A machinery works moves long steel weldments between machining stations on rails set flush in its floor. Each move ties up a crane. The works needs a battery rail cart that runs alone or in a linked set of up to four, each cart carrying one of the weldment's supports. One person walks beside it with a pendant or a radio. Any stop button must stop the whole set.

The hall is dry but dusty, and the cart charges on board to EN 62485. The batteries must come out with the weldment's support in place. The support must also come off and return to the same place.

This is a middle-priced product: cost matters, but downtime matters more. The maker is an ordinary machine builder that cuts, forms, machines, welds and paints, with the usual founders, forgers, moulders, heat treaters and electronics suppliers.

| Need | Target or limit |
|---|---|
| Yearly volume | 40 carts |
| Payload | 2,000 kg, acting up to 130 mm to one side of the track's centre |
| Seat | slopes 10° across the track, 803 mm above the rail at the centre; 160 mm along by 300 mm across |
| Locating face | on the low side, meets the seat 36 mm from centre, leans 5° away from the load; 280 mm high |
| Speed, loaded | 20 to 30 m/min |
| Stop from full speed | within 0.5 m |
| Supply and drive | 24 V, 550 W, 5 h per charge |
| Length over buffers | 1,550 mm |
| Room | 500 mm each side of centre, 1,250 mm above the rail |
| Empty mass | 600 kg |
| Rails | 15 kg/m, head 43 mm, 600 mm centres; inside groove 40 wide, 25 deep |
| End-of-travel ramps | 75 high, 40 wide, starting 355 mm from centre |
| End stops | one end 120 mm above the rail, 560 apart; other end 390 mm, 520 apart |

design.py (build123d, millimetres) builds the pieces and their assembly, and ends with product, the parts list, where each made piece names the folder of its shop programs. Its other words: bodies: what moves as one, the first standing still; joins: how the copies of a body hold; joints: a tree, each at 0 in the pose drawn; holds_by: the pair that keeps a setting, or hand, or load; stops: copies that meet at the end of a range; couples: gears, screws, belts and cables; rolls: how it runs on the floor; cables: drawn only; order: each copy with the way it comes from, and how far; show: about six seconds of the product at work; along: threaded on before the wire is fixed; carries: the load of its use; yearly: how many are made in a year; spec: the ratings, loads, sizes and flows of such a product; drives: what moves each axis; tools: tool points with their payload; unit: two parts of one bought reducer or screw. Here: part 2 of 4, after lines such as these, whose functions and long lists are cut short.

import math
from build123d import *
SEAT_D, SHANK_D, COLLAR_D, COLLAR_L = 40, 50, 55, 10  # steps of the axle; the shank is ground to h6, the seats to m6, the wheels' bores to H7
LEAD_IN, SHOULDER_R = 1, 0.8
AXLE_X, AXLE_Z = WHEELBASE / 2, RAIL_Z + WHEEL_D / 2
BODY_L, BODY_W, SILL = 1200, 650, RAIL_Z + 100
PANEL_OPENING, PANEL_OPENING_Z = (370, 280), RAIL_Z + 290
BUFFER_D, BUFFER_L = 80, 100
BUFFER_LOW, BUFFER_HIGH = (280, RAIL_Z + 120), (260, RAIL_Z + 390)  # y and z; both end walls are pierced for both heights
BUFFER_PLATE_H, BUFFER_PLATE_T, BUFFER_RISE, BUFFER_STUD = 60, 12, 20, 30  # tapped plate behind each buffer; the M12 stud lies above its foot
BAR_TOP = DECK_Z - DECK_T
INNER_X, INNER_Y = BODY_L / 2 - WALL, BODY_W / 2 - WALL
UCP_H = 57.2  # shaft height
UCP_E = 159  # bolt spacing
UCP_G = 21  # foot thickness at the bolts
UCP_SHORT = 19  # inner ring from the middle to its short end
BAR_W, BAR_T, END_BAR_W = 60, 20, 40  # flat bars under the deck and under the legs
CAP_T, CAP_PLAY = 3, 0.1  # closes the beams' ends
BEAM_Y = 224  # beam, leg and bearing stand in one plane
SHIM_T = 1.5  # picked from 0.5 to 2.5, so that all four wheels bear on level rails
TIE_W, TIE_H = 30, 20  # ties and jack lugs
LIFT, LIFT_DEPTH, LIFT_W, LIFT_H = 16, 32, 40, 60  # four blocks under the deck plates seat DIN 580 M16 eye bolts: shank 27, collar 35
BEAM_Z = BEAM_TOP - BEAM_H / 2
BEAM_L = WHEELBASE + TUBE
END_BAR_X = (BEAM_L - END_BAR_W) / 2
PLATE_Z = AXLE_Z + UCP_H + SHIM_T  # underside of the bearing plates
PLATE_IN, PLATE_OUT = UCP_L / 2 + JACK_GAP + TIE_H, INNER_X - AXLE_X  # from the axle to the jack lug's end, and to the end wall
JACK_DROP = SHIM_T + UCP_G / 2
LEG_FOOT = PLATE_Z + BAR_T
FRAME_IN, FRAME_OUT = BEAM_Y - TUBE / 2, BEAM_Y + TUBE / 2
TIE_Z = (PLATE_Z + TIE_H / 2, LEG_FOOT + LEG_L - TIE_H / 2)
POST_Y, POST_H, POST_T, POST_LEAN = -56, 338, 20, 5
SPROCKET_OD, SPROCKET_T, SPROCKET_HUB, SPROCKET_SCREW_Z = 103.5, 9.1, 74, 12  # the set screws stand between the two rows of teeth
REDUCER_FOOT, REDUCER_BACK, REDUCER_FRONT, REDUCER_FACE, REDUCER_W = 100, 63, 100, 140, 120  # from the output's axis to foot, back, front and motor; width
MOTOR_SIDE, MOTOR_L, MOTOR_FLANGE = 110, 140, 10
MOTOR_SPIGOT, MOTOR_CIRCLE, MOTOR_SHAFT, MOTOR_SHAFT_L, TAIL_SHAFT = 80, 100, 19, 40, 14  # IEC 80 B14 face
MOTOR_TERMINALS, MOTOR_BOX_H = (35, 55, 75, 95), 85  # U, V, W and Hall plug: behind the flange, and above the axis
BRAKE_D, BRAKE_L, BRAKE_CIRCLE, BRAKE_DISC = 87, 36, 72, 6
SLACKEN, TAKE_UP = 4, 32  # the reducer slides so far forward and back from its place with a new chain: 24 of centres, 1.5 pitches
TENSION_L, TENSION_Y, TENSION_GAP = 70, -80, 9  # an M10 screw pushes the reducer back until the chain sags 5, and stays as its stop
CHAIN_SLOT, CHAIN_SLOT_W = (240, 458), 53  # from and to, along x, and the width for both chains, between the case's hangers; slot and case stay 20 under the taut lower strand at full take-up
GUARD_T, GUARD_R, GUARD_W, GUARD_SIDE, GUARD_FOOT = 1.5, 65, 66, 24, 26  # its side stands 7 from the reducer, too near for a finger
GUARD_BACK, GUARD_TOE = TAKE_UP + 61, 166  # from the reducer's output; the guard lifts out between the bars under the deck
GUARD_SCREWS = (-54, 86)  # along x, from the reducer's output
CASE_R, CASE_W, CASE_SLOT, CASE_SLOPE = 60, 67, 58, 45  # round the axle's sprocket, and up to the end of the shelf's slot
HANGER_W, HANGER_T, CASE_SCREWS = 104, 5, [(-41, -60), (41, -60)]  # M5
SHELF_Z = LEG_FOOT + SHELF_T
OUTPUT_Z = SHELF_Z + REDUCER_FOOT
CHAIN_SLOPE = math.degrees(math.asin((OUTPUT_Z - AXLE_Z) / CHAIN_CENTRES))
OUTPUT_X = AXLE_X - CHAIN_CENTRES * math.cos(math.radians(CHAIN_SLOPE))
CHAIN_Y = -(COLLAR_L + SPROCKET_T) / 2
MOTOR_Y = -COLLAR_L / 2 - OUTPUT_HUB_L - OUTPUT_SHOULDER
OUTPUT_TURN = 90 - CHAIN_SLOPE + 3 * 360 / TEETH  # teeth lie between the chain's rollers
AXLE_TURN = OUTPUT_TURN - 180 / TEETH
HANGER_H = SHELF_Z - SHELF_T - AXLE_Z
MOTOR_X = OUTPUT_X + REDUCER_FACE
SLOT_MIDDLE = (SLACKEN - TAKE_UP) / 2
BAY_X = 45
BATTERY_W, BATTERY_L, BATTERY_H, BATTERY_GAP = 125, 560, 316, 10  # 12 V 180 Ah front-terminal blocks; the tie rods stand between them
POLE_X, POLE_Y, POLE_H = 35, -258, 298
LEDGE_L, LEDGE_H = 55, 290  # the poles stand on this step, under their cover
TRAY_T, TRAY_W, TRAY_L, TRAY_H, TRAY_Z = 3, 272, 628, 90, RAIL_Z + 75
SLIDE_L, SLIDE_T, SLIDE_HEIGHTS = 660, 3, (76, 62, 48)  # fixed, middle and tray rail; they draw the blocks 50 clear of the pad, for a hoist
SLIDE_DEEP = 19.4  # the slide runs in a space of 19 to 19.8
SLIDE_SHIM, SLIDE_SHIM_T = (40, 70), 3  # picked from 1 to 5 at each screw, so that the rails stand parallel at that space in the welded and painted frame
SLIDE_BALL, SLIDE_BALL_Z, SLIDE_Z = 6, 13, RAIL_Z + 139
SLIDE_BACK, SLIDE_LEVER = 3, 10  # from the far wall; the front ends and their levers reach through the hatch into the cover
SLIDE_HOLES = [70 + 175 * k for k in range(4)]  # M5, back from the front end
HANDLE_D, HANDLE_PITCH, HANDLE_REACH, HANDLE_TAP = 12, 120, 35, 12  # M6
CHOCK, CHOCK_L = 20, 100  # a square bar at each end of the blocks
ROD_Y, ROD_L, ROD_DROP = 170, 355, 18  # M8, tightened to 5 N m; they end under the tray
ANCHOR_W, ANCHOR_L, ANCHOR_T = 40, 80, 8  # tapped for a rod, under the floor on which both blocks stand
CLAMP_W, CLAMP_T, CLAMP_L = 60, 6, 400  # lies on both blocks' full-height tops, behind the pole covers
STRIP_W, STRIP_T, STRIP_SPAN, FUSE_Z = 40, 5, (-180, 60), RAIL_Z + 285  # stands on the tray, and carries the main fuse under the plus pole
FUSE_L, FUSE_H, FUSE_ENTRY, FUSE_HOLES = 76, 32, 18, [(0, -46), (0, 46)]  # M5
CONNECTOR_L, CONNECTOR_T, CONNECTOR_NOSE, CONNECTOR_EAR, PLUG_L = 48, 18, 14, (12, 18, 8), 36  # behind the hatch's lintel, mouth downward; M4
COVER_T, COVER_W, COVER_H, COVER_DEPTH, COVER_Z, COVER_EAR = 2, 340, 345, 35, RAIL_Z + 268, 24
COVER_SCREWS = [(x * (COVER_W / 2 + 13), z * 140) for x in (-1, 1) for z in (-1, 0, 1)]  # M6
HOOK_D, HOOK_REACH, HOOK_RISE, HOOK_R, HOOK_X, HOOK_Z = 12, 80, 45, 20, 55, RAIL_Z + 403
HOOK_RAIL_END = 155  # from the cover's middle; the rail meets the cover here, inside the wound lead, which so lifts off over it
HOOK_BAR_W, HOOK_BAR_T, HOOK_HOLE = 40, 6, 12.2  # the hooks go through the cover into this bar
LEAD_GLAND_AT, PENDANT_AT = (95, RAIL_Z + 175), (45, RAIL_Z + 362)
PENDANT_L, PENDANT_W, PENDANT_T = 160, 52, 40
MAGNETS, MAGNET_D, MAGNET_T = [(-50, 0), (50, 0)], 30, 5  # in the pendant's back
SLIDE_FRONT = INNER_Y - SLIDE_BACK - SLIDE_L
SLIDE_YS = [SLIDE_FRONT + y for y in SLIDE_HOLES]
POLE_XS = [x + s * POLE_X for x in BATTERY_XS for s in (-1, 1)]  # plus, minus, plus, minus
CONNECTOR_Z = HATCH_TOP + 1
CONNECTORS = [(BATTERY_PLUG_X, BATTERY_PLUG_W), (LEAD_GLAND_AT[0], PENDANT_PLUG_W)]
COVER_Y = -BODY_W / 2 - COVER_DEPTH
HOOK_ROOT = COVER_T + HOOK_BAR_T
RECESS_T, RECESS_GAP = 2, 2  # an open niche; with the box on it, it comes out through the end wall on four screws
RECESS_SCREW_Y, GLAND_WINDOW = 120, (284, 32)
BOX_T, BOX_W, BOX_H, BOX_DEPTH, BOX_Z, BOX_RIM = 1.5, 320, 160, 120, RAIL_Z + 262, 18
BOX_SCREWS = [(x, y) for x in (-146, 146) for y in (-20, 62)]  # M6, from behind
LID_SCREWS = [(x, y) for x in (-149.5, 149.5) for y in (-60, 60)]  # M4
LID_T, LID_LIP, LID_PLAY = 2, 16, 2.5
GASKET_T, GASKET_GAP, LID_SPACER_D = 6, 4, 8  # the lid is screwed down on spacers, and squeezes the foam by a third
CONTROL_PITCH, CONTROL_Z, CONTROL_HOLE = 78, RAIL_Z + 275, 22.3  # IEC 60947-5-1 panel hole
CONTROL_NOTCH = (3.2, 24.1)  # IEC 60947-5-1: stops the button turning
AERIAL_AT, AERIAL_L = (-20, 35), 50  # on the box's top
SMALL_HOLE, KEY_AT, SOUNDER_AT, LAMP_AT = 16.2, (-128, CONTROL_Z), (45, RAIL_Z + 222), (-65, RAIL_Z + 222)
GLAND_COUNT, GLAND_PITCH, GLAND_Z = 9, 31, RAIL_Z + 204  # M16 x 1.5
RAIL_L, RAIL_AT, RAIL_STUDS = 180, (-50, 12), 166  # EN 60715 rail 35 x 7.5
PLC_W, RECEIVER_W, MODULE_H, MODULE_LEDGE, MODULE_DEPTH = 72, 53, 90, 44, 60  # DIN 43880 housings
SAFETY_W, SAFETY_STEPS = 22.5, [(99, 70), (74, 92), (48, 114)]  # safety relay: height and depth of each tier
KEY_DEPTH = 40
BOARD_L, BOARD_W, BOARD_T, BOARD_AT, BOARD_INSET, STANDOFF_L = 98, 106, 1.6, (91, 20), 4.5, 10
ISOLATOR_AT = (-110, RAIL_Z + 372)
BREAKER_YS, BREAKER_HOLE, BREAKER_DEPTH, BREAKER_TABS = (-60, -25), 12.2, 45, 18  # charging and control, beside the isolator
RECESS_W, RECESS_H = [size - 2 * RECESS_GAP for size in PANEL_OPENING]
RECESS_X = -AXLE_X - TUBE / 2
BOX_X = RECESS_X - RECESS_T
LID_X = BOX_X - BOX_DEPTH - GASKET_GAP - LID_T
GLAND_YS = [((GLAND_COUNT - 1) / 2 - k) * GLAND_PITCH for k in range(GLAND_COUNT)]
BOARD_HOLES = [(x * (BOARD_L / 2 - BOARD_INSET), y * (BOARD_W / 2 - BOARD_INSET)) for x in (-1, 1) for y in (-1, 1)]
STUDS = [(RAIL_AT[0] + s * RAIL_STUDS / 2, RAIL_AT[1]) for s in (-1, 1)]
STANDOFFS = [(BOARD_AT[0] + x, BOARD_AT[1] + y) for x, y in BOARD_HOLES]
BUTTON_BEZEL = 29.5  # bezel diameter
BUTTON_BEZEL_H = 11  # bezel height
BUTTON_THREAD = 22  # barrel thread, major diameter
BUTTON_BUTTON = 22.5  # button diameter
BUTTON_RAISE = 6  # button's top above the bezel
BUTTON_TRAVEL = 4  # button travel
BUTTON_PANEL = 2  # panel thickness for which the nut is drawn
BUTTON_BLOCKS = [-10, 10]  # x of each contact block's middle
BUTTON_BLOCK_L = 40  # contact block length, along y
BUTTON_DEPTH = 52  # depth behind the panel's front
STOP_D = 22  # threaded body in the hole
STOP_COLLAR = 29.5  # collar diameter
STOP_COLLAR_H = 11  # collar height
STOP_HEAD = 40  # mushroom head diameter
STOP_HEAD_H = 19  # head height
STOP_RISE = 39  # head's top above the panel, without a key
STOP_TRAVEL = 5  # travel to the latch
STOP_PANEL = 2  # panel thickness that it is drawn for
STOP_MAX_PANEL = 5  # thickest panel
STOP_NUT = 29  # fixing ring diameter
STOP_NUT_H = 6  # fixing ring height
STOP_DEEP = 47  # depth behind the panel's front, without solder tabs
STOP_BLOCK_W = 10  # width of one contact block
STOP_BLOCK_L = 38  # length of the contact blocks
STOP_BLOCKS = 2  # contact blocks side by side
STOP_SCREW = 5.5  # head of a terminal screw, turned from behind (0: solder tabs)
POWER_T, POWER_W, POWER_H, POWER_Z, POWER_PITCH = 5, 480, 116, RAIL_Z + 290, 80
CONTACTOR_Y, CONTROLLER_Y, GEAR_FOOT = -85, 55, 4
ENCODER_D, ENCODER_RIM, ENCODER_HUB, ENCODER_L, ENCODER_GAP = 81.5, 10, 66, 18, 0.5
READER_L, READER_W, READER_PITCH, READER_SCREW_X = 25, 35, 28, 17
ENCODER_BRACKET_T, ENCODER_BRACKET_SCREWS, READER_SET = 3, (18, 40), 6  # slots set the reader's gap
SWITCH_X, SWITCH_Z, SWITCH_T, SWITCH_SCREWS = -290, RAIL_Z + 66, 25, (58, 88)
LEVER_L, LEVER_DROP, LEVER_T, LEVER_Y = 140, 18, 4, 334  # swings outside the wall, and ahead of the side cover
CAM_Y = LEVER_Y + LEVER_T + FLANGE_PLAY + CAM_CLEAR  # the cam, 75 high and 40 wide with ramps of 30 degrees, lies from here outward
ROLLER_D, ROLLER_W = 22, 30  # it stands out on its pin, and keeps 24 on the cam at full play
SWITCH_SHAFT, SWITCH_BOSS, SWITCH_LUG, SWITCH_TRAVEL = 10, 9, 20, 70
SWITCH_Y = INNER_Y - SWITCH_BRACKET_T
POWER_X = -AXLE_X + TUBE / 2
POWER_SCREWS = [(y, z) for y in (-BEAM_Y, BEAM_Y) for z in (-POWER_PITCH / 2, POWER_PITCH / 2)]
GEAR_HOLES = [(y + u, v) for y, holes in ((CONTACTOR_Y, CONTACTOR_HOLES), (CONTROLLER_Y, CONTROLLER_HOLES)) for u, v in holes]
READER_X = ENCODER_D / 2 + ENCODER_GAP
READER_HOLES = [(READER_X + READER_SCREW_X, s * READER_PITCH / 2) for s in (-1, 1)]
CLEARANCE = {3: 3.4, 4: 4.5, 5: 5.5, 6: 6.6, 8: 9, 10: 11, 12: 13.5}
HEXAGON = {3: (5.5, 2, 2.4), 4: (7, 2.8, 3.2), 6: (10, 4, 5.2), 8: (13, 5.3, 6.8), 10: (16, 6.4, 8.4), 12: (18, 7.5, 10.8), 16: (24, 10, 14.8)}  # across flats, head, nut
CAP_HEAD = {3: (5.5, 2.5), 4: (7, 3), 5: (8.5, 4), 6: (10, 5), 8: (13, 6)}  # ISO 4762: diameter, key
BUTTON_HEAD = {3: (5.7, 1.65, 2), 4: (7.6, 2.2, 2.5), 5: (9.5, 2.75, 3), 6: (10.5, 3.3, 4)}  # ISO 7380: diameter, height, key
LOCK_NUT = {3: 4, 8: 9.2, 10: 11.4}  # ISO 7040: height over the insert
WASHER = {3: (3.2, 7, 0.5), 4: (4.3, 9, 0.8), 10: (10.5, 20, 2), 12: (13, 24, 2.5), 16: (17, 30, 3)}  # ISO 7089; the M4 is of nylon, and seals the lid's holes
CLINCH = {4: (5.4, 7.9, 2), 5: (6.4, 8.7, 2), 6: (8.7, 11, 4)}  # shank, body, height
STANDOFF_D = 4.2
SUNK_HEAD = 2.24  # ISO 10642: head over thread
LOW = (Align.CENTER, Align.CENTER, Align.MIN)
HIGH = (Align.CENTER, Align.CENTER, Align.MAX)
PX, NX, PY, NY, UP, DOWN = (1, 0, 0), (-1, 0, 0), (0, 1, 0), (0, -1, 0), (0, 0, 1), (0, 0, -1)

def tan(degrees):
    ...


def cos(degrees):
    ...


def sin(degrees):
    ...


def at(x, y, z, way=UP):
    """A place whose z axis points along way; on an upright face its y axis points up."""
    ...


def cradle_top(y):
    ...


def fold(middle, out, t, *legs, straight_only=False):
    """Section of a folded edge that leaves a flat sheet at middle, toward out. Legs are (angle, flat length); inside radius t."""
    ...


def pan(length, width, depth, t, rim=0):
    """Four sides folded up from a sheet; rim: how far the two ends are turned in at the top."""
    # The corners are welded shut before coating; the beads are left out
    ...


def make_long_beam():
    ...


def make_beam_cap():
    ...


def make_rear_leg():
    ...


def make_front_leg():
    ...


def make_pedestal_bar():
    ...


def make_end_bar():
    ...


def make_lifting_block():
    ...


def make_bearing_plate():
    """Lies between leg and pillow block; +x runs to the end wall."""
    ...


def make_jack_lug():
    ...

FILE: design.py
def make_motor_stator():
    """The flange lies on z = 0, the body along +z."""
    with BuildPart() as motor:
        with BuildSketch():
            RectangleRounded(MOTOR_SIDE, MOTOR_SIDE, 12)
        extrude(amount=MOTOR_L)
        with Locations((0, 0, MOTOR_FLANGE)), PolarLocations(MOTOR_CIRCLE / 2 + 13, 4, 45):
            Cylinder(20, MOTOR_L, align=LOW, mode=Mode.SUBTRACT)  # room for the flange's screws
        Cylinder(MOTOR_SPIGOT / 2, 3, align=HIGH)
        with Locations(at(0, MOTOR_SIDE / 2, sum(MOTOR_TERMINALS) / 4, PY)):
            Box(50, 86, MOTOR_BOX_H - MOTOR_SIDE / 2 - 8, align=LOW)  # terminal box
        with Locations(*[at(0, MOTOR_BOX_H, z, PY) for z in MOTOR_TERMINALS]):
            Cylinder(8, 8, align=HIGH)
        with Locations((0, 0, MOTOR_L / 2)):
            Cylinder(26.5, MOTOR_L - 56, mode=Mode.SUBTRACT)  # rotor's room
        Hole(10.05)
        with PolarLocations(MOTOR_CIRCLE / 2, 4, 45):
            Hole(CLEARANCE[6] / 2)
        with Locations((0, 0, MOTOR_L)), PolarLocations(BRAKE_CIRCLE / 2, 3, 90):
            Hole(2, 12)
    return motor.part


def make_motor_rotor():
    with BuildPart() as rotor:
        Cylinder(10, MOTOR_L, align=LOW)
        with Locations((0, 0, MOTOR_L / 2)):
            Cylinder(26, MOTOR_L - 58)  # magnets
        Cylinder(MOTOR_SHAFT / 2, MOTOR_SHAFT_L, align=HIGH)
        with Locations((0, 0, MOTOR_L)):
            Cylinder(TAIL_SHAFT / 2, 20, align=LOW)
        for z, length, width, top in ((-22, 30, 6, 12), (MOTOR_L + 10, 16, 5, 9)):  # keys, DIN 6885 A
            with BuildSketch(at(0, 0, z, PX)):
                SlotOverall(length, width, rotation=90)
            extrude(amount=top)
    return rotor.part


def make_brake_body():
    with BuildPart() as brake:
        Cylinder(BRAKE_D / 2, BRAKE_L, align=LOW)
        chamfer(brake.edges().group_by(Axis.Z)[-1], 1)
        with Locations(at(0, 0, BRAKE_L - 12, PY)):
            Cylinder(4, BRAKE_D / 2 + 6, align=LOW)  # hand release
        with Locations((0, BRAKE_D / 2 + 9, BRAKE_L - 12)):
            Sphere(8)
        with Locations(at(BRAKE_D / 2 + 6, 0, BRAKE_L / 2, PX)):
            Box(14, 14, 10, align=HIGH)  # plug
        Cylinder(BRAKE_CIRCLE / 2 - 4, BRAKE_DISC + 0.3, align=LOW, mode=Mode.SUBTRACT)
        Cylinder(12.5, BRAKE_L - 4, align=LOW, mode=Mode.SUBTRACT)
        with PolarLocations(BRAKE_CIRCLE / 2, 3, 90):
            Hole(CLEARANCE[4] / 2)
    return brake.part


def make_brake_disc():
    with BuildPart() as disc:
        with Locations((0, 0, 0.1)):
            Cylinder(BRAKE_CIRCLE / 2 - 5, BRAKE_DISC, align=LOW)
            Cylinder(12, 18, align=LOW)
        Hole(TAIL_SHAFT / 2)
        Box(9.3, 5, BRAKE_L, align=(Align.MIN, Align.CENTER, Align.MIN), mode=Mode.SUBTRACT)
    return disc.part


def hood(top, back, toe, slope, rim, more):
    """Corners of a guard about its sprocket, over the end of the chain, grown by more; it is open at y = -rim, from x = -back to toe."""
    top, back, toe = top + more, back + more, toe + more / sin(slope)
    return [Vector(toe, -rim), Vector(toe - (top + rim) / tan(slope), top), Vector(-back, top), Vector(-back, -rim)]


def guard_corners(more=0):
    return hood(GUARD_R, GUARD_BACK, GUARD_TOE, CHAIN_SLOPE, REDUCER_FOOT - 2 * GUARD_T, more)


def guard_sheet(corners, slot=0, width=0):
    """One side of a guard, with a slot for the shaft and with its rims, if it has them."""
    with BuildPart() as sheet:
        with BuildSketch():
            Polygon(*corners, align=None)
            if slot:
                with Locations((0, -GUARD_R)):
                    SlotCenterToCenter(2 * GUARD_R, slot, rotation=90, mode=Mode.SUBTRACT)
        extrude(amount=GUARD_T)
        for a, b in zip(corners, corners[1:]) if width else ():
            out = (b - a).normalized().rotate(Axis.Z, -90)
            extrude(fold(tuple((a + b) / 2)[:2], (out.X, out.Y), GUARD_T, (90, width - 2 * GUARD_T)), (b - a).length / 2 - 1, both=True)
    return sheet.part


def make_chain_guard():
    t, foot = GUARD_T, -REDUCER_FOOT + 2 * GUARD_T
    with BuildPart() as guard:
        add(guard_sheet(guard_corners(), width=GUARD_W))
        extrude(fold((sum(GUARD_SCREWS) / 2, foot), (0, -1), t, (-90, GUARD_FOOT - t)), (GUARD_SCREWS[1] - GUARD_SCREWS[0]) / 2 + 20, both=True)
        with Locations(*[at(x, foot, -GUARD_FOOT / 2 - 1, PY) for x in GUARD_SCREWS]):
            Hole(CLEARANCE[6] / 2, 10)
    return guard.part


def make_guard_side():
    """The sprocket's hub slides in its opening."""
    hub = SPROCKET_HUB / 2 + 2
    with BuildPart() as side:
        add(guard_sheet(guard_corners(2 * GUARD_T)))
        with BuildSketch():
            with Locations((SLOT_MIDDLE, hub)):
                RectangleRounded(2 * hub + SLACKEN + TAKE_UP, 2 * REDUCER_FOOT, hub, align=(Align.CENTER, Align.MAX))
        extrude(amount=GUARD_T, mode=Mode.SUBTRACT)
    return side.part


def case_sheet(more=0, width=0):
    with BuildPart() as sheet:
        add(guard_sheet(hood(CASE_R, CASE_R, AXLE_X - CHAIN_SLOT[0], CASE_SLOPE, HANGER_H - 1, more), CASE_SLOT, width))
        with Locations(*CASE_SCREWS):
            Hole(CLEARANCE[5] / 2)
    return sheet.part


def make_sprocket_case():
    return case_sheet(width=CASE_W)


def make_case_side():
    return case_sheet(2 * GUARD_T)


def make_case_hanger():
    """Welded under the shelf; it carries the case and shuts its slot."""
    with BuildPart() as hanger:
        with BuildSketch():
            Rectangle(HANGER_W, HANGER_H, align=(Align.CENTER, Align.MAX))
            Circle(CASE_SLOT / 2, mode=Mode.SUBTRACT)
        extrude(amount=HANGER_T)
        with Locations(*CASE_SCREWS):
            Hole(2.5)  # M5
    return hanger.part


# ---------------------------------------------------------------- batteries and side cover
def slide_rail(height, web, lip, back):
    """A channel from x = back to 0, with its web's outside at z = web and its legs' ends at z = lip."""
    with BuildPart() as rail:
        with BuildSketch(Plane.YZ.offset(back)):
            with Locations((0, (web + lip) / 2)):
                Rectangle(height, abs(lip - web))
                with Locations((0, math.copysign(SLIDE_T, lip - web))):
                    Rectangle(height - 2 * SLIDE_T, abs(lip - web), mode=Mode.SUBTRACT)
        extrude(amount=-back)
        fillet(rail.edges().filter_by(Axis.X).group_by(Axis.Z)[0 if web < lip else -1], SLIDE_T)
    return rail.part


def ball_rows(row, x):
    """Places of the two rows of balls between the fixed and the middle rail (row 0), or the middle and the tray's."""
    return [at(x, s * (SLIDE_HEIGHTS[row] + SLIDE_HEIGHTS[row + 1] - 2 * SLIDE_T) / 4, SLIDE_BALL_Z, PX) for s in (-1, 1)]


def make_fixed_rail():
    with BuildPart() as rail:
        add(slide_rail(SLIDE_HEIGHTS[0], 0, SLIDE_DEEP - 2, -SLIDE_L))
        with Locations(*ball_rows(0, 0)):
            Hole(SLIDE_BALL / 2 + 0.05)  # the balls' tracks
        with Locations((-SLIDE_L, 0)):
            Box(SLIDE_T, SLIDE_HEIGHTS[0] / 3, SLIDE_DEEP - 2, align=(Align.MIN, Align.CENTER, Align.MIN))  # the stop at the back
        with Locations(*[(-x, 0) for x in SLIDE_HOLES]):
            Hole(CLEARANCE[5] / 2)
    return rail.part


def make_middle_rail():
    with BuildPart() as rail:
        add(slide_rail(SLIDE_HEIGHTS[1], 6.5, SLIDE_DEEP - 2, SLIDE_T - SLIDE_L))
        with Locations(*[(-x, 0) for x in SLIDE_HOLES]):
            Hole(6)  # lets the fixed rail's screws through
        with Locations(*ball_rows(0, -0.74 * SLIDE_L), *ball_rows(1, -0.26 * SLIDE_L)):
            Cylinder(SLIDE_BALL / 2, 0.44 * SLIDE_L)
    return rail.part


def make_tray_rail():
    with BuildPart() as rail:
        add(slide_rail(SLIDE_HEIGHTS[2], SLIDE_DEEP, 10, SLIDE_T - SLIDE_L))
        with Locations(*ball_rows(1, 0)):
            Hole(SLIDE_BALL / 2 + 0.05)
        with BuildSketch(Plane.XY.offset(SLIDE_DEEP)):
            with Locations((SLIDE_LEVER, 0)):
                SlotOverall(48, 14, align=(Align.MAX, Align.CENTER))  # lever of the lock, which holds the tray shut and fully drawn
        extrude(amount=-SLIDE_T)
        with Locations(*[(-x, 0) for x in SLIDE_HOLES]):
            Hole(CLEARANCE[5] / 2)
    return rail.part


def make_slide_shim():
    """Drops in from above, behind the fixed rail, and hangs on the slackened screw."""
    with BuildPart() as shim:
        with BuildSketch():
            RectangleRounded(*SLIDE_SHIM, 3)
            with Locations((0, -SLIDE_SHIM[1] / 2)):
                SlotCenterToCenter(SLIDE_SHIM[1], CLEARANCE[5], rotation=90, mode=Mode.SUBTRACT)
        extrude(amount=SLIDE_SHIM_T)
    return shim.part


def make_battery_tray():
    with BuildPart() as tray:
        add(pan(TRAY_W, TRAY_L, TRAY_H, TRAY_T))
        with GridLocations(0, 2 * ROD_Y, 1, 2):
            Hole(CLEARANCE[8] / 2)
        with Locations(*[at(0, y, SLIDE_Z - TRAY_Z, PX) for y in SLIDE_YS]):
            Hole(CLINCH[5][0] / 2)
        with Locations(at(0, -TRAY_L / 2, SLIDE_Z - TRAY_Z, NY)), GridLocations(HANDLE_PITCH, 0, 2, 1):
            Hole(CLEARANCE[6] / 2, 2 * TRAY_T)
    return tray.part


def make_tray_handle():
    half = HANDLE_PITCH / 2
    with BuildPart() as handle:
        with BuildLine(Plane.XZ):
            FilletPolyline((-half, 0), (-half, HANDLE_REACH), (half, HANDLE_REACH), (half, 0), radius=15)
        with BuildSketch():
            with Locations((-half, 0)):
                Circle(HANDLE_D / 2)
        sweep()
        with Locations(at(-half, 0, 0, DOWN), at(half, 0, 0, DOWN)):
            Hole(3, HANDLE_TAP)
    return handle.part


def make_battery_chock():
    with BuildPart() as bar:
        Box(CHOCK_L, CHOCK, CHOCK, align=LOW)
    return bar.part


def make_rod_anchor():
    with BuildPart() as bar:
        Box(ANCHOR_L, ANCHOR_W, ANCHOR_T, align=HIGH)
        Hole(4)  # M8
    return bar.part


def make_fuse_strip():
    with BuildPart() as strip:
        with Locations((0, sum(STRIP_SPAN) / 2)):
            Box(STRIP_W, STRIP_SPAN[1] - STRIP_SPAN[0], STRIP_T, align=LOW)
        with Locations(*FUSE_HOLES):
            Hole(2.5)  # M5
    return strip.part


def make_main_fuse():
    """The holder's cap covers both studs; a lead enters at each end."""
    with BuildPart() as holder:
        with BuildSketch():
            RectangleRounded(30, FUSE_L + 30, 4)
        extrude(amount=GEAR_FOOT)
        with BuildSketch():
            RectangleRounded(28, FUSE_L, 5)
        extrude(amount=FUSE_H)
        fillet(holder.edges().group_by(Axis.Z)[-1], 3)
        with Locations(*FUSE_HOLES):
            Hole(CLEARANCE[5] / 2)
    return holder.part


def plug_nose(width, play):
    """Section of a connector's nose; one corner is cut off, as its key."""
    with BuildSketch(Plane.XZ.shift_origin((0, 0, CONNECTOR_T / 2))) as nose:
        Rectangle(width - 8 - play, CONNECTOR_T - 6 - play)
        chamfer(nose.vertices().sort_by_distance((width, width))[0], 4)
    return nose.sketch


def make_connector(width):
    """The fixed half: z = 0 lies on the wall, the mouth is at y = 0."""
    ear_w, ear_h, ear_t = CONNECTOR_EAR
    with BuildPart() as connector:
        Box(width, CONNECTOR_L, CONNECTOR_T, align=(Align.CENTER, Align.MIN, Align.MIN))
        fillet(connector.edges().filter_by(Axis.Y).group_by(Axis.Z)[-1], 2)
        Box(width + 2 * ear_w, ear_h, ear_t, align=(Align.CENTER, Align.MIN, Align.MIN))
        extrude(plug_nose(width, 0), -CONNECTOR_NOSE, mode=Mode.SUBTRACT)
        with Locations((0, ear_h / 2)), GridLocations(width + ear_w, 0, 2, 1):
            Hole(2)
    return connector.part


def make_plug(width):
    with BuildPart() as plug:
        Box(width, PLUG_L, CONNECTOR_T, align=(Align.CENTER, Align.MAX, Align.MIN))
        fillet(plug.edges().filter_by(Axis.Y), 2)
        extrude(plug_nose(width, 0.2), 0.5 - CONNECTOR_NOSE)
    return plug.part


def make_battery_clamp():
    with BuildPart() as bar:
        Box(CLAMP_W, CLAMP_L, CLAMP_T, align=LOW)
        with GridLocations(0, 2 * ROD_Y, 1, 2):
            Hole(CLEARANCE[8] / 2)
    return bar.part


def make_battery():
    with BuildPart() as battery:
        with BuildSketch():
            RectangleRounded(BATTERY_W, BATTERY_L, 6)
        extrude(amount=BATTERY_H)
        with Locations((0, -BATTERY_L / 2, LEDGE_H)):
            Box(BATTERY_W, 2 * LEDGE_L, BATTERY_H, align=LOW, mode=Mode.SUBTRACT)  # ledge for the poles
        with Locations((0, 20, BATTERY_H)), GridLocations(0, 80, 1, 6):
            Cylinder(12, 3, mode=Mode.SUBTRACT)  # valves
        with Locations((0, POLE_Y, POLE_H)), GridLocations(2 * POLE_X, 0, 2, 1):
            Cylinder(10, POLE_H - LEDGE_H, align=HIGH)
            Hole(4, 16)
    return battery.part


def make_pole_cover():
    """Clips on the battery's ledge, with a room of its own for each pole."""
    wall, height, middle = 2, BATTERY_H - LEDGE_H - 0.5, (LEDGE_L - BATTERY_L) / 2
    with BuildPart() as cover:
        with BuildSketch() as outline:
            with Locations((0, middle)):
                Rectangle(BATTERY_W, LEDGE_L)
            fillet(outline.vertices().group_by(Axis.Y)[0], 6)
        extrude(amount=height)
        with BuildSketch():
            with Locations((0, middle)), GridLocations((BATTERY_W - wall) / 2, 0, 2, 1):
                RectangleRounded((BATTERY_W - 3 * wall) / 2, LEDGE_L - 2 * wall, 4)
        extrude(amount=height - wall, mode=Mode.SUBTRACT)
        with Locations((0, -BATTERY_L / 2)), GridLocations(2 * POLE_X, 0, 2, 1):
            Box(10, 4 * wall, 18, align=LOW, mode=Mode.SUBTRACT)  # for a lug
        with Locations((0, POLE_Y)), GridLocations(BATTERY_W, 0, 2, 1):
            Box(4 * wall, 21, 12, align=LOW, mode=Mode.SUBTRACT)  # for the link
    return cover.part


def make_battery_link():
    with BuildPart() as link:
        with BuildSketch():
            SlotCenterToCenter(POLE_XS[2] - POLE_XS[1], 20)
        extrude(amount=3)
        with GridLocations(POLE_XS[2] - POLE_XS[1], 0, 2, 1):
            Hole(4.2)
    return link.part


def make_cable_lug():
    with BuildPart() as lug:
        with BuildSketch():
            with Locations((5, 0)):
                SlotCenterToCenter(10, 16)
        extrude(amount=3)
        with Locations(at(14, 0, 4.5, PX)):
            Cylinder(4.5, 16, align=LOW)
        Hole(4.2)
    return lug.part


def make_side_cover():
    t = COVER_T
    with BuildPart() as cover:
        Box(COVER_W - 4 * t, COVER_H - 4 * t, t, align=LOW)
        for s in (-1, 1):
            extrude(fold((s * (COVER_W / 2 - 2 * t), 0), (s, 0), t, (90, COVER_DEPTH - 4 * t), (-90, COVER_EAR - t)), COVER_H / 2 - 2 * t, both=True)
            extrude(fold((0, s * (COVER_H / 2 - 2 * t)), (0, s), t, (90, COVER_DEPTH - 2 * t - 0.5)), COVER_W / 2 - 2 * t, both=True)
        with Locations(*COVER_SCREWS):
            Hole(CLEARANCE[6] / 2)
        with Locations((BAY_X - LEAD_GLAND_AT[0], LEAD_GLAND_AT[1] - COVER_Z)):
            Hole(SMALL_HOLE / 2)
        with Locations((0, HOOK_Z - COVER_Z)), GridLocations(2 * HOOK_X, 0, 2, 1):
            Hole(HOOK_HOLE / 2)
    return cover.part


def make_hook_bar():
    with BuildPart() as bar:
        Box(COVER_W - 4 * COVER_T, HOOK_BAR_W, HOOK_BAR_T, align=LOW)
        with GridLocations(2 * HOOK_X, 0, 2, 1):
            Hole(HOOK_HOLE / 2)
    return bar.part


def make_hook():
    with BuildPart() as hook:
        with BuildLine(Plane.YZ):
            FilletPolyline((0, 0), (0, HOOK_ROOT + HOOK_REACH), (HOOK_RISE, HOOK_ROOT + HOOK_REACH), radius=HOOK_R)
        with BuildSketch():
            Circle(HOOK_D / 2)
        sweep()
        chamfer(hook.faces().filter_by(GeomType.PLANE).edges(), 1)
    return hook.part


def make_hook_rail():
    """Lies against the outside of both hooks' bends and slopes back to the cover, to push a leg aside; z = 0 is the cover's face."""
    bend = (HOOK_R + HOOK_D) * sin(45)
    out = HOOK_REACH - HOOK_R + bend
    with BuildPart() as rail:
        with BuildLine(Plane.XZ):
            FilletPolyline((0, out), (HOOK_RAIL_END - out, out), (HOOK_RAIL_END + HOOK_D, -HOOK_D), radius=HOOK_R)
        with BuildSketch(Plane.YZ):
            with Locations((0, out)):
                Circle(HOOK_D / 2)
        sweep()
        mirror(about=Plane.YZ)
        split(bisect_by=Plane.XY)
    return Pos(0, HOOK_R - bend, 0) * rail.part


def make_pendant():
    with BuildPart() as pendant:
        Box(PENDANT_L, PENDANT_W, PENDANT_T, align=LOW)
        fillet(pendant.edges().filter_by(Axis.Z), 12)
        fillet(pendant.edges().group_by(Axis.Z)[-1], 5)
        with Locations(at(PENDANT_L / 2, 0, PENDANT_T / 2, PX)):
            Cone(10, 7, 22, align=LOW)  # cable sleeve
        with Locations((50, 0, PENDANT_T)):
            Cylinder(13, 10, align=LOW)  # stop button
        with Locations(*MAGNETS):
            Cylinder(MAGNET_D / 2 + 0.05, MAGNET_T, align=LOW, mode=Mode.SUBTRACT)
    return pendant.part


def make_pendant_button():
    with BuildPart() as button:
        Cylinder(13, 5, align=LOW)
        fillet(button.edges().group_by(Axis.Z)[-1], 2)
    return button.part


def make_magnet():
    with BuildPart() as magnet:
        Cylinder(MAGNET_D / 2, MAGNET_T, align=LOW)
        chamfer(magnet.edges().filter_by(GeomType.CIRCLE), 0.15)
    return magnet.part


def make_buffer():
    with BuildPart() as buffer:
        Cylinder(BUFFER_D / 2, BUFFER_L, align=LOW)
        fillet(buffer.edges().group_by(Axis.Z)[-1], 10)
        Cylinder(6, BUFFER_STUD, align=HIGH)
    return buffer.part


# ---------------------------------------------------------------- control box
def make_panel_recess():
    with BuildPart() as recess:
        add(pan(RECESS_W, RECESS_H, BODY_L / 2 + RECESS_X, RECESS_T))
        with BuildSketch(Plane.XY.shift_origin((0, -PANEL_OPENING_Z, 0))):
            with Locations((0, GLAND_Z)):
                RectangleRounded(*GLAND_WINDOW, 8)
            with Locations(*[(x, BOX_Z + y) for x, y in BOX_SCREWS], *[(y, z) for y in (-RECESS_SCREW_Y, RECESS_SCREW_Y) for z in TIE_Z]):
                Circle(CLEARANCE[6] / 2)
            with Locations((-ISOLATOR_AT[0], ISOLATOR_AT[1])):
                Circle(CONTROL_HOLE / 2)
            with Locations(*[(-y, ISOLATOR_AT[1]) for y in BREAKER_YS]):
                Circle(BREAKER_HOLE / 2)
        extrude(amount=RECESS_T, mode=Mode.SUBTRACT)
    return recess.part


def make_control_box():
    with BuildPart() as box:
        add(pan(BOX_W, BOX_H, BOX_DEPTH, BOX_T, BOX_RIM))
        for places, d in (([(y, GLAND_Z - BOX_Z) for y in GLAND_YS], SMALL_HOLE), (BOX_SCREWS, CLINCH[6][0]), (STUDS, 4), (STANDOFFS, STANDOFF_D)):
            with Locations(*places):
                Hole(d / 2, 2 * BOX_T)
        with Locations(*[(x, y, BOX_DEPTH) for x, y in LID_SCREWS]):
            Hole(CLINCH[4][0] / 2, 2 * BOX_T)
        with Locations(at(AERIAL_AT[0], BOX_H / 2, AERIAL_AT[1], PY)):
            Hole(CLEARANCE[6] / 2, 2 * BOX_T)
    return box.part


def make_box_lid():
    over = 2 * (LID_PLAY + LID_T)
    with BuildPart() as lid:
        add(pan(BOX_W + over, BOX_H + over, LID_LIP, LID_T))
        with Locations((0, CONTROL_Z - BOX_Z)), GridLocations(CONTROL_PITCH, 0, 3, 1):
            Hole(CONTROL_HOLE / 2)
            Box(CONTROL_NOTCH[0], CONTROL_NOTCH[1] - CONTROL_HOLE / 2, 2 * LID_T, align=(Align.CENTER, Align.MIN, Align.CENTER), mode=Mode.SUBTRACT)
        with Locations(*[(y, z - BOX_Z) for y, z in (KEY_AT, SOUNDER_AT, LAMP_AT)]):
            Hole(SMALL_HOLE / 2)
        with Locations(*LID_SCREWS):
            Hole(CLEARANCE[4] / 2)
    return lid.part


def make_lid_gasket():
    with BuildPart() as gasket:
        with BuildSketch():
            RectangleRounded(BOX_W + 1, BOX_H + 1, 3)
            RectangleRounded(BOX_W - 2 * BOX_RIM, BOX_H - 2 * BOX_RIM, 3, mode=Mode.SUBTRACT)
            with Locations(*LID_SCREWS):
                Circle(LID_SPACER_D / 2, mode=Mode.SUBTRACT)
        extrude(amount=GASKET_T)
    return gasket.part


def make_relay_board():
    with BuildPart() as board:
        with BuildSketch():
            Rectangle(BOARD_L, BOARD_W)
            with Locations(*BOARD_HOLES):
                Circle(1.6, mode=Mode.SUBTRACT)
        extrude(amount=BOARD_T)
    return board.part

def make_din_rail():
    with BuildPart() as rail:
        with BuildSketch(Plane.YZ):
            Polygon((0, 0), (13.5, 0), (13.5, 6.5), (17.5, 6.5), (17.5, 7.5), (12.5, 7.5), (12.5, 1), (0, 1), align=None)
            mirror(about=Plane.YZ)
        extrude(amount=RAIL_L / 2, both=True)
        with GridLocations(RAIL_STUDS, 0, 2, 1):
            Hole(CLEARANCE[4] / 2)
    return rail.part


def rail_housing(width, *front):
    """A housing that clips over the rail's lips, with half of its front's corners; z = 0 is the rail's back."""
    with BuildPart() as housing:
        with BuildSketch(Plane.YZ):
            Polygon((0, 7.5), (17.5, 7.5), (17.5, 6.5), (15.5, 6.5), (15.5, 3), (front[0][0], 3), *front, (0, front[-1][1]), align=None)
            mirror(about=Plane.YZ)
        extrude(amount=width / 2, both=True)
    return housing.part


def make_module(width):
    with BuildPart() as module:
        add(rail_housing(width, (MODULE_H / 2, MODULE_LEDGE), (22.5, MODULE_LEDGE), (22.5, MODULE_DEPTH)))
        with Locations((0, 0, MODULE_LEDGE)), GridLocations(7, MODULE_H - 10, int(width / 7) - 1, 2):
            Hole(2, 3)  # terminal screws
        with Locations((0, 4, MODULE_DEPTH)):
            Box(width - 24, 22, 1, mode=Mode.SUBTRACT)  # display
    return module.part


def make_safety_relay():
    (low, back), (middle, tier), (high, front) = SAFETY_STEPS
    with BuildPart() as relay:
        add(rail_housing(SAFETY_W, (low / 2, back), (middle / 2, back), (middle / 2, tier), (high / 2, tier), (high / 2, front)))
        for height, depth in SAFETY_STEPS[:2]:
            with Locations((0, 0, depth)), GridLocations(5, height - 12, 4, 2):
                Hole(1.75, 3)  # terminal screws
    return relay.part


def make_operator(thread, bezel, height, length, lens=0):
    """A panel part's front, standing on z = 0 with its threaded barrel below."""
    with BuildPart() as operator:
        Cylinder(bezel / 2, height, align=LOW)
        fillet(operator.edges().group_by(Axis.Z)[-1], 1)
        if lens:
            Cylinder(lens / 2, height + 3, align=LOW)
            fillet(operator.edges().group_by(Axis.Z)[-1], 2)
        Cylinder(thread / 2, length, align=HIGH)
    return operator.part


def make_key_switch():
    with BuildPart() as switch:
        add(make_operator(16, 24, 6, KEY_DEPTH))
        with Locations((0, 0, 6)):
            Box(2, 9, 8, mode=Mode.SUBTRACT)  # keyway
    return switch.part


def make_socket():
    with BuildPart() as socket:
        add(make_operator(22, 28, 10, 24))
        with Locations((0, 0, 10)):
            Hole(9, 10)
            with Locations((0, 0, -7)):
                Cylinder(9.5, 3, align=HIGH, mode=Mode.SUBTRACT)  # for the plug's latches
            with Locations((0, 9)):
                Box(3, 3, 10, align=HIGH)  # keys the plug
    return socket.part


def make_link_plug():
    """Closes the group's stop loop on a cart that runs alone; z = 0 is the socket's face."""
    with BuildPart() as plug:
        with BuildSketch(Plane.XZ):
            Polygon((8.9, -7.05), (9.4, -7.4), (8.7, -9.5), (8.5, -9.5), (8.5, -7.05), align=None)
        revolve(axis=Axis.Z)
        Box(20, 4, 10, align=HIGH, mode=Mode.INTERSECT)  # the barbs of two latches
        Cylinder(8.9, 9, align=HIGH)
        Cylinder(7.9, 9, align=HIGH, mode=Mode.SUBTRACT)
        with Locations((0, -2.5), (0, 2.5)):
            Box(20, 1, 10, align=HIGH, mode=Mode.SUBTRACT)  # slits that free them
        with Locations((0, 9)):
            Box(3.2, 3.2, 10, align=HIGH, mode=Mode.SUBTRACT)
        Cylinder(11, 12, align=LOW)
        fillet(plug.edges().group_by(Axis.Z)[-1], 3)
    return plug.part


def make_button_barrel():
    with BuildPart() as barrel:
        with Locations((0, 0, BUTTON_BEZEL_H / 2)):
            Cylinder(BUTTON_BEZEL / 2, BUTTON_BEZEL_H)
        chamfer(barrel.edges().sort_by(Axis.Z)[-1], 2.2)
        with Locations((0, 0, -9)):
            Cylinder(BUTTON_THREAD / 2, 18)
        with Locations((0, 0, 1)):
            Cylinder(BUTTON_BUTTON / 2 + 0.15, 20, align=(Align.CENTER, Align.CENTER, Align.MIN), mode=Mode.SUBTRACT)
        with Locations((0, BUTTON_THREAD / 2, -0.8)):
            Box(3, 2.4, 1.6)  # key for the notch in the panel
    return barrel.part


def make_button_button():
    with BuildPart() as button:
        with Locations((0, 0, 1.2 + BUTTON_TRAVEL)):
            Cylinder(BUTTON_BUTTON / 2, BUTTON_BEZEL_H + BUTTON_RAISE - 1.2 - BUTTON_TRAVEL, align=(Align.CENTER, Align.CENTER, Align.MIN))
        fillet(button.edges().sort_by(Axis.Z)[-1], 0.8)
    return button.part


def make_button_nut():
    with BuildPart() as nut:
        with BuildSketch(Plane.XY.offset(-BUTTON_PANEL)):
            Circle(14)
            with PolarLocations(14, 12):
                Circle(1, mode=Mode.SUBTRACT)  # grips for the ring spanner
            Circle(BUTTON_THREAD / 2 + 0.05, mode=Mode.SUBTRACT)
        extrude(amount=-5)
    return nut.part


def make_button_blocks():
    with BuildPart() as blocks:
        with BuildSketch(Plane.XY.offset(-14)):
            RectangleRounded(30, BUTTON_BLOCK_L, 2)  # collar that clips on the barrel
        extrude(amount=-10)
        with Locations((0, 0, -14)):
            Cylinder(BUTTON_THREAD / 2 + 0.05, 8, mode=Mode.SUBTRACT)
        with Locations(*[(x, 0, -12 - BUTTON_DEPTH / 2) for x in BUTTON_BLOCKS]):
            Box(9.6, BUTTON_BLOCK_L - 2, BUTTON_DEPTH - 24)
        with Locations(*[(x, s * (BUTTON_BLOCK_L / 2 - 6), -BUTTON_DEPTH) for x in BUTTON_BLOCKS for s in (-1, 1)]):
            Cylinder(3.3, 8, mode=Mode.SUBTRACT)  # terminal screws
        with Locations(*[(x, s * (BUTTON_BLOCK_L / 2 - 6), -BUTTON_DEPTH + 3) for x in BUTTON_BLOCKS for s in (-1, 1)]):
            Cylinder(2.8, 2.4)
            Box(6, 0.8, 1.2, align=(Align.CENTER, Align.CENTER, Align.MAX), mode=Mode.SUBTRACT)
    return blocks.part


def make_stop_body():
    with BuildPart() as body:
        Cylinder(STOP_COLLAR / 2, STOP_COLLAR_H, align=(Align.CENTER, Align.CENTER, Align.MIN))
        fillet(body.edges().group_by(Axis.Z)[-1], 1.2)
        Cylinder(STOP_D / 2, STOP_MAX_PANEL + STOP_NUT_H + 2, rotation=(180, 0, 0), align=(Align.CENTER, Align.CENTER, Align.MIN))
        with Locations((0, 0, STOP_COLLAR_H)):
            Cylinder(0.41 * STOP_D + 0.15, 2 * STOP_TRAVEL + 2, mode=Mode.SUBTRACT)  # the head's stem slides here
    return body.part


def make_stop_head():
    with BuildPart() as head:
        with Locations((0, 0, STOP_RISE - STOP_HEAD_H / 2)):
            Cylinder(STOP_HEAD / 2, STOP_HEAD_H)
        fillet(head.edges().group_by(Axis.Z)[-1], 0.5 * STOP_HEAD_H)
        fillet(head.edges().group_by(Axis.Z)[0], 1.5)
        with Locations((0, 0, STOP_COLLAR_H - 0.8)):
            Cylinder(0.41 * STOP_D, STOP_RISE - STOP_COLLAR_H - 2, align=(Align.CENTER, Align.CENTER, Align.MIN))
        with BuildSketch(Plane.XY.offset(STOP_RISE)):  # arrows that show the way to turn
            for a in (0, 120, 240):
                SlotArc(CenterArc((0, 0), 0.19 * STOP_HEAD, a, 60), 0.035 * STOP_HEAD)
                with Locations(Location((0.19 * STOP_HEAD * math.cos(math.radians(a)), 0.19 * STOP_HEAD * math.sin(math.radians(a)), 0), (0, 0, a + 30))):
                    RegularPolygon(0.07 * STOP_HEAD, 3)
        extrude(amount=-0.7, mode=Mode.SUBTRACT)
    return head.part


def make_stop_nut():
    with BuildPart() as nut:
        with Locations((0, 0, -STOP_PANEL - STOP_NUT_H / 2)):
            Cylinder(STOP_NUT / 2, STOP_NUT_H)
            with PolarLocations(STOP_NUT / 2, 12):
                Cylinder(0.05 * STOP_NUT, STOP_NUT_H, mode=Mode.SUBTRACT)
            Cylinder(STOP_D / 2, STOP_NUT_H, mode=Mode.SUBTRACT)
    return nut.part


def make_stop_contacts():
    top = -STOP_MAX_PANEL - STOP_NUT_H - 2
    with BuildPart() as contacts:
        with Locations((0, 0, top - 3)):
            Box(STOP_COLLAR, STOP_COLLAR, 6)  # coupling on the body's end
        fillet(contacts.edges().filter_by(Axis.Z), 2)
        with Locations((0, 0, (top - 6 - STOP_DEEP) / 2)):
            with GridLocations(STOP_BLOCK_W, 0, STOP_BLOCKS, 1):
                Box(STOP_BLOCK_W - 0.3, STOP_BLOCK_L, STOP_DEEP + top - 6)
        with GridLocations(STOP_BLOCK_W, STOP_BLOCK_L, STOP_BLOCKS, 2):
            with Locations((0, 0, 8 - STOP_DEEP)):
                Box(4.5, 12, 4.5, mode=Mode.SUBTRACT)  # the wire goes in at the block's end
        with GridLocations(STOP_BLOCK_W, STOP_BLOCK_L - 10, STOP_BLOCKS, 2):
            with Locations((0, 0, -STOP_DEEP)):
                Cylinder(STOP_SCREW / 2 + 0.5, 6, mode=Mode.SUBTRACT)
            with Locations((0, 0, 2.2 - STOP_DEEP)):
                Cylinder(STOP_SCREW / 2, 2.4)  # terminal screw, sunk
            with Locations((0, 0, 1 - STOP_DEEP)):
                Box(STOP_SCREW, 1, 1.6, mode=Mode.SUBTRACT)
    return contacts.part


def make_aerial():
    with BuildPart() as aerial:
        Cone(5, 3.5, AERIAL_L, align=LOW)
        fillet(aerial.edges().group_by(Axis.Z)[-1], 2)
        Cylinder(3, 8, align=HIGH)
    return aerial.part


def make_isolator_knob():
    with BuildPart() as knob:
        add(make_operator(22, 40, 10, 14))
        with Locations((0, 0, 10)):
            Box(38, 10, 18, align=LOW)
        fillet(knob.edges().group_by(Axis.Z)[-1], 3)
    return knob.part


def make_isolator_body():
    with BuildPart() as body:
        with BuildSketch():
            RectangleRounded(46, 46, 8)
        extrude(amount=40)
        with Locations((0, 0, 40)), GridLocations(24, 0, 2, 1):
            Cylinder(4, 16, align=LOW)
        Cylinder(11, 14, align=LOW, mode=Mode.SUBTRACT)
    return body.part


def make_breaker():
    """The body lies behind z = 0; bush and reset button pass through the panel."""
    with BuildPart() as breaker:
        Box(14.5, 29, BREAKER_DEPTH - 10, align=HIGH)
        with GridLocations(0, BREAKER_TABS, 1, 2):
            Box(6.3, 0.8, BREAKER_DEPTH, align=HIGH)  # tabs for 6.3 mm receptacles
        Cylinder(6, 10, align=LOW)
        Cylinder(3.5, 15, align=LOW)
        fillet(breaker.edges().group_by(Axis.Z)[-1], 1)
    return breaker.part


def make_gland():
    with BuildPart() as gland:
        with BuildSketch():
            RegularPolygon(9.5, 6, major_radius=False)
        extrude(amount=15)
        Cylinder(9, 23, align=LOW)
        fillet(gland.edges().group_by(Axis.Z)[-1], 3)
        Cylinder(8, 8, align=HIGH)
        Hole(5.2)
    return gland.part


# ---------------------------------------------------------------- switchgear and sensors
def make_power_plate():
    with BuildPart() as plate:
        with BuildSketch():
            RectangleRounded(POWER_W, POWER_H, 5)
        extrude(amount=POWER_T)
        with Locations(*POWER_SCREWS):
            Hole(CLEARANCE[5] / 2)
        with Locations(*GEAR_HOLES):
            Hole(2.5)  # M5
    return plate.part


def make_switchgear(foot, body, holes, studs, height, plugs=()):
    """A unit on a screwed foot, with power studs and signal plugs on its face."""
    with BuildPart() as unit:
        with BuildSketch():
            RectangleRounded(*foot, 4)
        extrude(amount=GEAR_FOOT)
        with BuildSketch():
            RectangleRounded(*body, 5)
        extrude(amount=height - 14)
        with Locations(*[(x, y, height - 14) for x, y in studs]):
            Cylinder(7.5, 5, align=LOW)
            Cylinder(4, 14, align=LOW)
        for x, y in plugs:
            with Locations((x, y, height - 14)):
                Box(26, 12, 14, align=LOW)
        with Locations(*holes):
            Hole(CLEARANCE[5] / 2)
    return unit.part


def make_encoder_ring():
    with BuildPart() as ring:
        Cylinder(ENCODER_D / 2, ENCODER_RIM, align=LOW)
        Cylinder(ENCODER_HUB / 2, ENCODER_L, align=LOW)
        with Locations(at(0, 0, 0, DOWN)):
            CounterSinkHole(SHANK_D / 2, SHANK_D / 2 + LEAD_IN, counter_sink_angle=90)
        with Locations(at(0, 0, ENCODER_RIM + 4, PX), at(0, 0, ENCODER_RIM + 4, PY)):
            Cylinder(2, ENCODER_HUB, align=LOW, mode=Mode.SUBTRACT)
    return ring.part


def make_encoder_reader():
    with BuildPart() as reader:
        with Locations((READER_X, 0)):
            Box(READER_L, READER_W, ENCODER_RIM, align=(Align.MIN, Align.CENTER, Align.MAX))
        fillet(reader.edges().filter_by(Axis.Z), 1.5)
        with Locations(at(READER_X + READER_L, 0, -ENCODER_RIM / 2, PX)):
            Cylinder(3.5, 4, align=LOW)
        with Locations(*READER_HOLES):
            Hole(CLEARANCE[3] / 2)
    return reader.part


def make_encoder_bracket():
    """About the idle axle; the foot is screwed to the back of the lower tie."""
    t, tie, start = ENCODER_BRACKET_T, TIE_Z[0] - AXLE_Z, RECESS_X + TIE_W + AXLE_X
    near, far, low = READER_X + 4, READER_X + READER_L + 3, -READER_W / 2 - 5
    with BuildPart() as bracket:
        with BuildSketch() as outline:
            Polygon((start + 2 * t, tie - 12), (near - 20, tie - 12), (near, tie - 32), (near, low), (far, low), (far, tie - 15), (far - 27, tie + 12), (start + 2 * t, tie + 12), align=None)
            fillet(outline.vertices().group_by(Axis.Y)[0], 3)
            with Locations(*READER_HOLES):
                SlotCenterToCenter(READER_SET, CLEARANCE[3], mode=Mode.SUBTRACT)
        extrude(amount=t)
        extrude(fold((start + 2 * t, tie), (-1, 0), t, (-90, ENCODER_BRACKET_SCREWS[1] + 11 - 2 * t)), 12, both=True)
        with Locations(*[at(start, tie, t - y, PX) for y in ENCODER_BRACKET_SCREWS]):
            Hole(CLEARANCE[6] / 2, 2 * t)
    return bracket.part


def sector(r, angle):
    with BuildSketch() as wedge:
        Polygon((0, 0), (2 * r, -2 * r * tan(angle / 2)), (2 * r, 2 * r * tan(angle / 2)), align=None)
        Circle(r, mode=Mode.INTERSECT)
    return wedge.sketch


def make_limit_switch():
    """The lever's shaft is z; the face z = 0 is screwed to the bracket. Its contacts and return spring are left out"""
    with BuildPart() as switch:
        with BuildSketch():
            with Locations((-17, 0)):
                RectangleRounded(SWITCH_SCREWS[1] + 27, 30, 4, align=(Align.MIN, Align.CENTER))
        extrude(amount=-SWITCH_T)
        Cylinder(9, SWITCH_BOSS, align=LOW)
        with Locations((0, 0, SWITCH_BOSS)):
            Hole(SWITCH_SHAFT / 2 + 0.03, SWITCH_BOSS + 15.1)
        extrude(Pos(0, 0, -4.9) * sector(10.2, SWITCH_TRAVEL + SWITCH_LUG), -5.2, mode=Mode.SUBTRACT)  # its ends stop the shaft's lug
        with Locations(*[(x, 0) for x in SWITCH_SCREWS]):
            Hole(2, 12)
    return switch.part


def make_switch_shaft():
    with BuildPart() as shaft:
        with Locations((0, 0, -15)):
            Cylinder(SWITCH_SHAFT / 2, 15 + LEVER_Y + LEVER_T - SWITCH_Y, align=LOW)
        extrude(Pos(0, 0, -5) * sector(10, SWITCH_LUG), -5)
    return shaft.part


def make_switch_lever():
    with BuildPart() as lever:
        with BuildSketch():
            with Locations((LEVER_L / 2, 0)):
                SlotCenterToCenter(LEVER_L, 18)
        extrude(amount=LEVER_T)
        Cylinder(9, 8, align=HIGH)  # clamps on the shaft
        Hole(SWITCH_SHAFT / 2)
        with Locations((LEVER_L, 0)):
            Cylinder(5, CAM_Y - LEVER_Y, align=LOW)
        with Locations((LEVER_L, 0, CAM_Y - LEVER_Y)):
            Cylinder(ROLLER_D / 2, ROLLER_W, align=LOW)  # roller
    return lever.part


# ---------------------------------------------------------------- fasteners
def hexagon(flats, height):
    with BuildPart() as head:
        Cylinder(flats / 2 / cos(30), height, align=LOW)
        chamfer(head.edges().group_by(Axis.Z)[-1], 0.07 * flats)
        with BuildSketch():
            RegularPolygon(flats / 2 - 0.01, 6, major_radius=False)
        extrude(amount=height, mode=Mode.INTERSECT)
    return head.part


def make_bolt(d, length):
    with BuildPart() as bolt:
        Cylinder(d / 2, length, align=HIGH)
        chamfer(bolt.edges().group_by(Axis.Z)[0], 0.6)
        add(hexagon(*HEXAGON[d][:2]))
    return bolt.part


def make_nut(d, flats=0, height=0):
    with BuildPart() as nut:
        add(hexagon(flats or HEXAGON[d][0], height or HEXAGON[d][2]))
        Hole(d / 2)
    return nut.part


def make_lock_nut(d):
    flats, _, height = HEXAGON[d]
    with BuildPart() as nut:
        add(hexagon(flats, height))
        with Locations((0, 0, height)):
            Cone(0.43 * flats, 0.4 * flats, LOCK_NUT[d] - height, align=LOW)  # nylon insert
        Hole(d / 2)
    return nut.part


def make_washer(d):
    with BuildPart() as washer:
        Cylinder(WASHER[d][1] / 2, WASHER[d][2], align=LOW)
        Hole(WASHER[d][0] / 2)
    return washer.part


def make_screw(kind, d, length):
    """A socket screw: cap, button, sunk or set."""
    top, key = 0, d / 2
    with BuildPart() as screw:
        Cylinder(d / 2, length, align=HIGH)
        chamfer(screw.edges().group_by(Axis.Z)[0], 0.1 * d)
        if kind == "cap":
            top, key = d, CAP_HEAD[d][1]
            Cylinder(CAP_HEAD[d][0] / 2, top, align=LOW)
            chamfer(screw.edges().group_by(Axis.Z)[-1], 0.08 * d)
        elif kind == "button":
            head, top, key = BUTTON_HEAD[d]
            Cylinder(head / 2, top, align=LOW)
            fillet(screw.edges().group_by(Axis.Z)[-1], 0.8 * top)
        elif kind == "sunk":
            key = 2 * round(d / 3)
            Cone(d / 2, SUNK_HEAD * d / 2, (SUNK_HEAD - 1) * d / 2, align=HIGH)
        with BuildSketch(Plane.XY.offset(top)):
            RegularPolygon(key / 2, 6, major_radius=False)
        extrude(amount=-0.4 * d, mode=Mode.SUBTRACT)
    return screw.part


def make_pin(d, length, bore=0):
    with BuildPart() as pin:
        Cylinder(d / 2, length, align=LOW)
        if bore:
            Hole(bore / 2)
        else:
            chamfer(pin.edges().group_by(Axis.Z)[-1], 0.1 * d)
    return pin.part


def make_rod(d, length):
    with BuildPart() as rod:
        Cylinder(d / 2, length, align=HIGH)
    return rod.part


def make_clinch_nut(d):
    with BuildPart() as nut:
        Cylinder(CLINCH[d][1] / 2, CLINCH[d][2], align=LOW)
        Cylinder(CLINCH[d][0] / 2, 0.9, align=HIGH)
        Hole(d / 2)
    return nut.part


# ---------------------------------------------------------------- places
SIDES = (-1, 1)
OUTWARD = {-1: NY, 1: PY}
CORNERS = [(x, s) for x in (-AXLE_X, AXLE_X) for s in SIDES]
IDLE = at(-AXLE_X, 0, AXLE_Z, NY) * Rot(0, 0, 90)
DRIVEN = at(AXLE_X, 0, AXLE_Z, NY) * Rot(0, 0, AXLE_TURN)
AXLE_ENDS = [axle * Rot(turn, 0, 0) for axle in (IDLE, DRIVEN) for turn in (0, 180)]  # z points outward
PLATES = [Pos(x, s * BEAM_Y, PLATE_Z) * Rot(0, 0, 180 * (x < 0)) for x, s in CORNERS]
JACKS = [place * at(-PLATE_IN, 0, -JACK_DROP, NX) for place in PLATES]  # on the lug's face
BEARINGS = [Pos(x, s * BEAM_Y, PLATE_Z - SHIM_T) * Rot(180, 0, 90 + 90 * s) for x, s in CORNERS]  # y points outward
BEARING_RINGS = [place * Pos(0, UCP_SHORT, UCP_H) * Rot(90, 0, 0) for place in BEARINGS]
BEARING_BOLTS = [place * Pos(u * UCP_E / 2, 0, UCP_G) for place in BEARINGS for u in SIDES]
HALVES = [Pos(0, 0, BAR_TOP) * Rot(0, 0, turn) for turn in (180, 0)]
OUTPUT = at(OUTPUT_X, MOTOR_Y, OUTPUT_Z, NY) * Rot(0, 0, OUTPUT_TURN)
OUTPUT_SPROCKET = OUTPUT * Pos(0, 0, MOTOR_Y - CHAIN_Y)
AXLE_SPROCKET = DRIVEN * Pos(0, 0, -CHAIN_Y)
TENSION_LUG = Pos(OUTPUT_X + REDUCER_FRONT + TENSION_GAP + TIE_H / 2, TENSION_Y, SHELF_Z) * Rot(180, 0, 0)
TENSIONER = TENSION_LUG * at(TIE_H / 2, 0, -JACK_DROP, PX)  # on the lug's face
GUARD = at(OUTPUT_X, CHAIN_Y + GUARD_SIDE, OUTPUT_Z, NY)
CASE = at(AXLE_X, CHAIN_Y + GUARD_SIDE, AXLE_Z, NY) * Rot(0, 0, 180)
RING = AXLE_ENDS[1] * Pos(0, 0, COLLAR_L / 2)
MOTOR = at(MOTOR_X, MOTOR_Y, OUTPUT_Z, PX)
POST = Pos(0, POST_Y, cradle_top(POST_Y)) * Rot(POST_LEAN, 0, 0)
BOX = at(BOX_X, 0, BOX_Z, NX)
RAIL = BOX * Pos(*RAIL_AT, BOX_T)
PLC_X = (SAFETY_W - RECEIVER_W) / 2
SAFETY_X, RECEIVER_X = PLC_X - (PLC_W + SAFETY_W) / 2 - 1, PLC_X + (PLC_W + RECEIVER_W) / 2 + 1
BOARD = BOX * Pos(*BOARD_AT, STANDOFF_L)
CONTROL_YS = (CONTROL_PITCH, 0, -CONTROL_PITCH)
CONTROLS = [at(LID_X, y, CONTROL_Z, NX) for y in CONTROL_YS]
AERIAL = BOX * at(AERIAL_AT[0], BOX_H / 2, AERIAL_AT[1], PY)
GEAR = at(POWER_X + POWER_T, 0, POWER_Z, PX)
SWITCHES = [at(SWITCH_X, s * SWITCH_Y, SWITCH_Z, NY) * Rot(90 + 90 * s, 0, 0) for s in SIDES]
BUFFERS = [(NX, -1, s * BUFFER_LOW[0], BUFFER_LOW[1]) for s in SIDES] + [(PX, 1, s * BUFFER_HIGH[0], BUFFER_HIGH[1]) for s in SIDES]
SLIDES = [at(BAY_X + s * (TRAY_W / 2 + SLIDE_DEEP), SLIDE_FRONT, SLIDE_Z, (-s, 0, 0)) * Rot(0, 0, 90 - 90 * s) for s in SIDES]  # x points out of the hatch
SLIDE_SCREWS = [place * Pos(-x, 0) for place in SLIDES for x in SLIDE_HOLES]
STRIP = at(POLE_XS[0], -TRAY_L / 2, FUSE_Z, NY)
FUSE = STRIP * Pos(0, 0, STRIP_T)
BATTERY_CONNECTOR, PENDANT_CONNECTOR = [at(x, -INNER_Y, CONNECTOR_Z, PY) for x, _ in CONNECTORS]
PENDANT = at(PENDANT_AT[0], COVER_Y, PENDANT_AT[1], NY) * Rot(0, 0, 180)


def set_screws(hub, z, radii, length):
    """Two set screws at right angles, their tips at the radii."""
    return [hub * at(way[0] * (r + length), way[1] * (r + length), z, way) for way, r in zip((PX, PY), radii)]


def copies(shape, places):
    return [place * shape for place in places]


if __name__ == "__main__":
    assembly = Compound(children=[
        *copies(make_long_beam(), [Pos(0, s * BEAM_Y, BEAM_Z) for s in SIDES]),  # Long beam
        *copies(make_beam_cap(), [at(end * (BEAM_L / 2 - CAP_T), s * BEAM_Y, BEAM_Z, (end, 0, 0)) for end in SIDES for s in SIDES]),  # Beam cap
        *copies(make_pedestal_bar(), HALVES),  # Pedestal bar
        *copies(make_end_bar(), [half * Pos(END_BAR_X, 0) for half in HALVES]),  # End bar
        *copies(make_lifting_block(), [Pos(end * (END_BAR_X - (END_BAR_W + LIFT_W) / 2), s * (FRAME_OUT + LIFT_W / 2), BAR_TOP) for end in SIDES for s in SIDES]),  # Lifting block
        *copies(make_front_leg(), [Pos(-AXLE_X, s * BEAM_Y, LEG_FOOT) for s in SIDES]),  # Front leg
        *copies(make_rear_leg(), [Pos(AXLE_X, s * BEAM_Y, LEG_FOOT) for s in SIDES]),  # Rear leg
        *copies(make_bearing_plate(), PLATES),  # Bearing plate
        *copies(make_jack_lug(), [*[place * Pos(TIE_H / 2 - PLATE_IN, 0) for place in PLATES], TENSION_LUG]),  # Jack lug
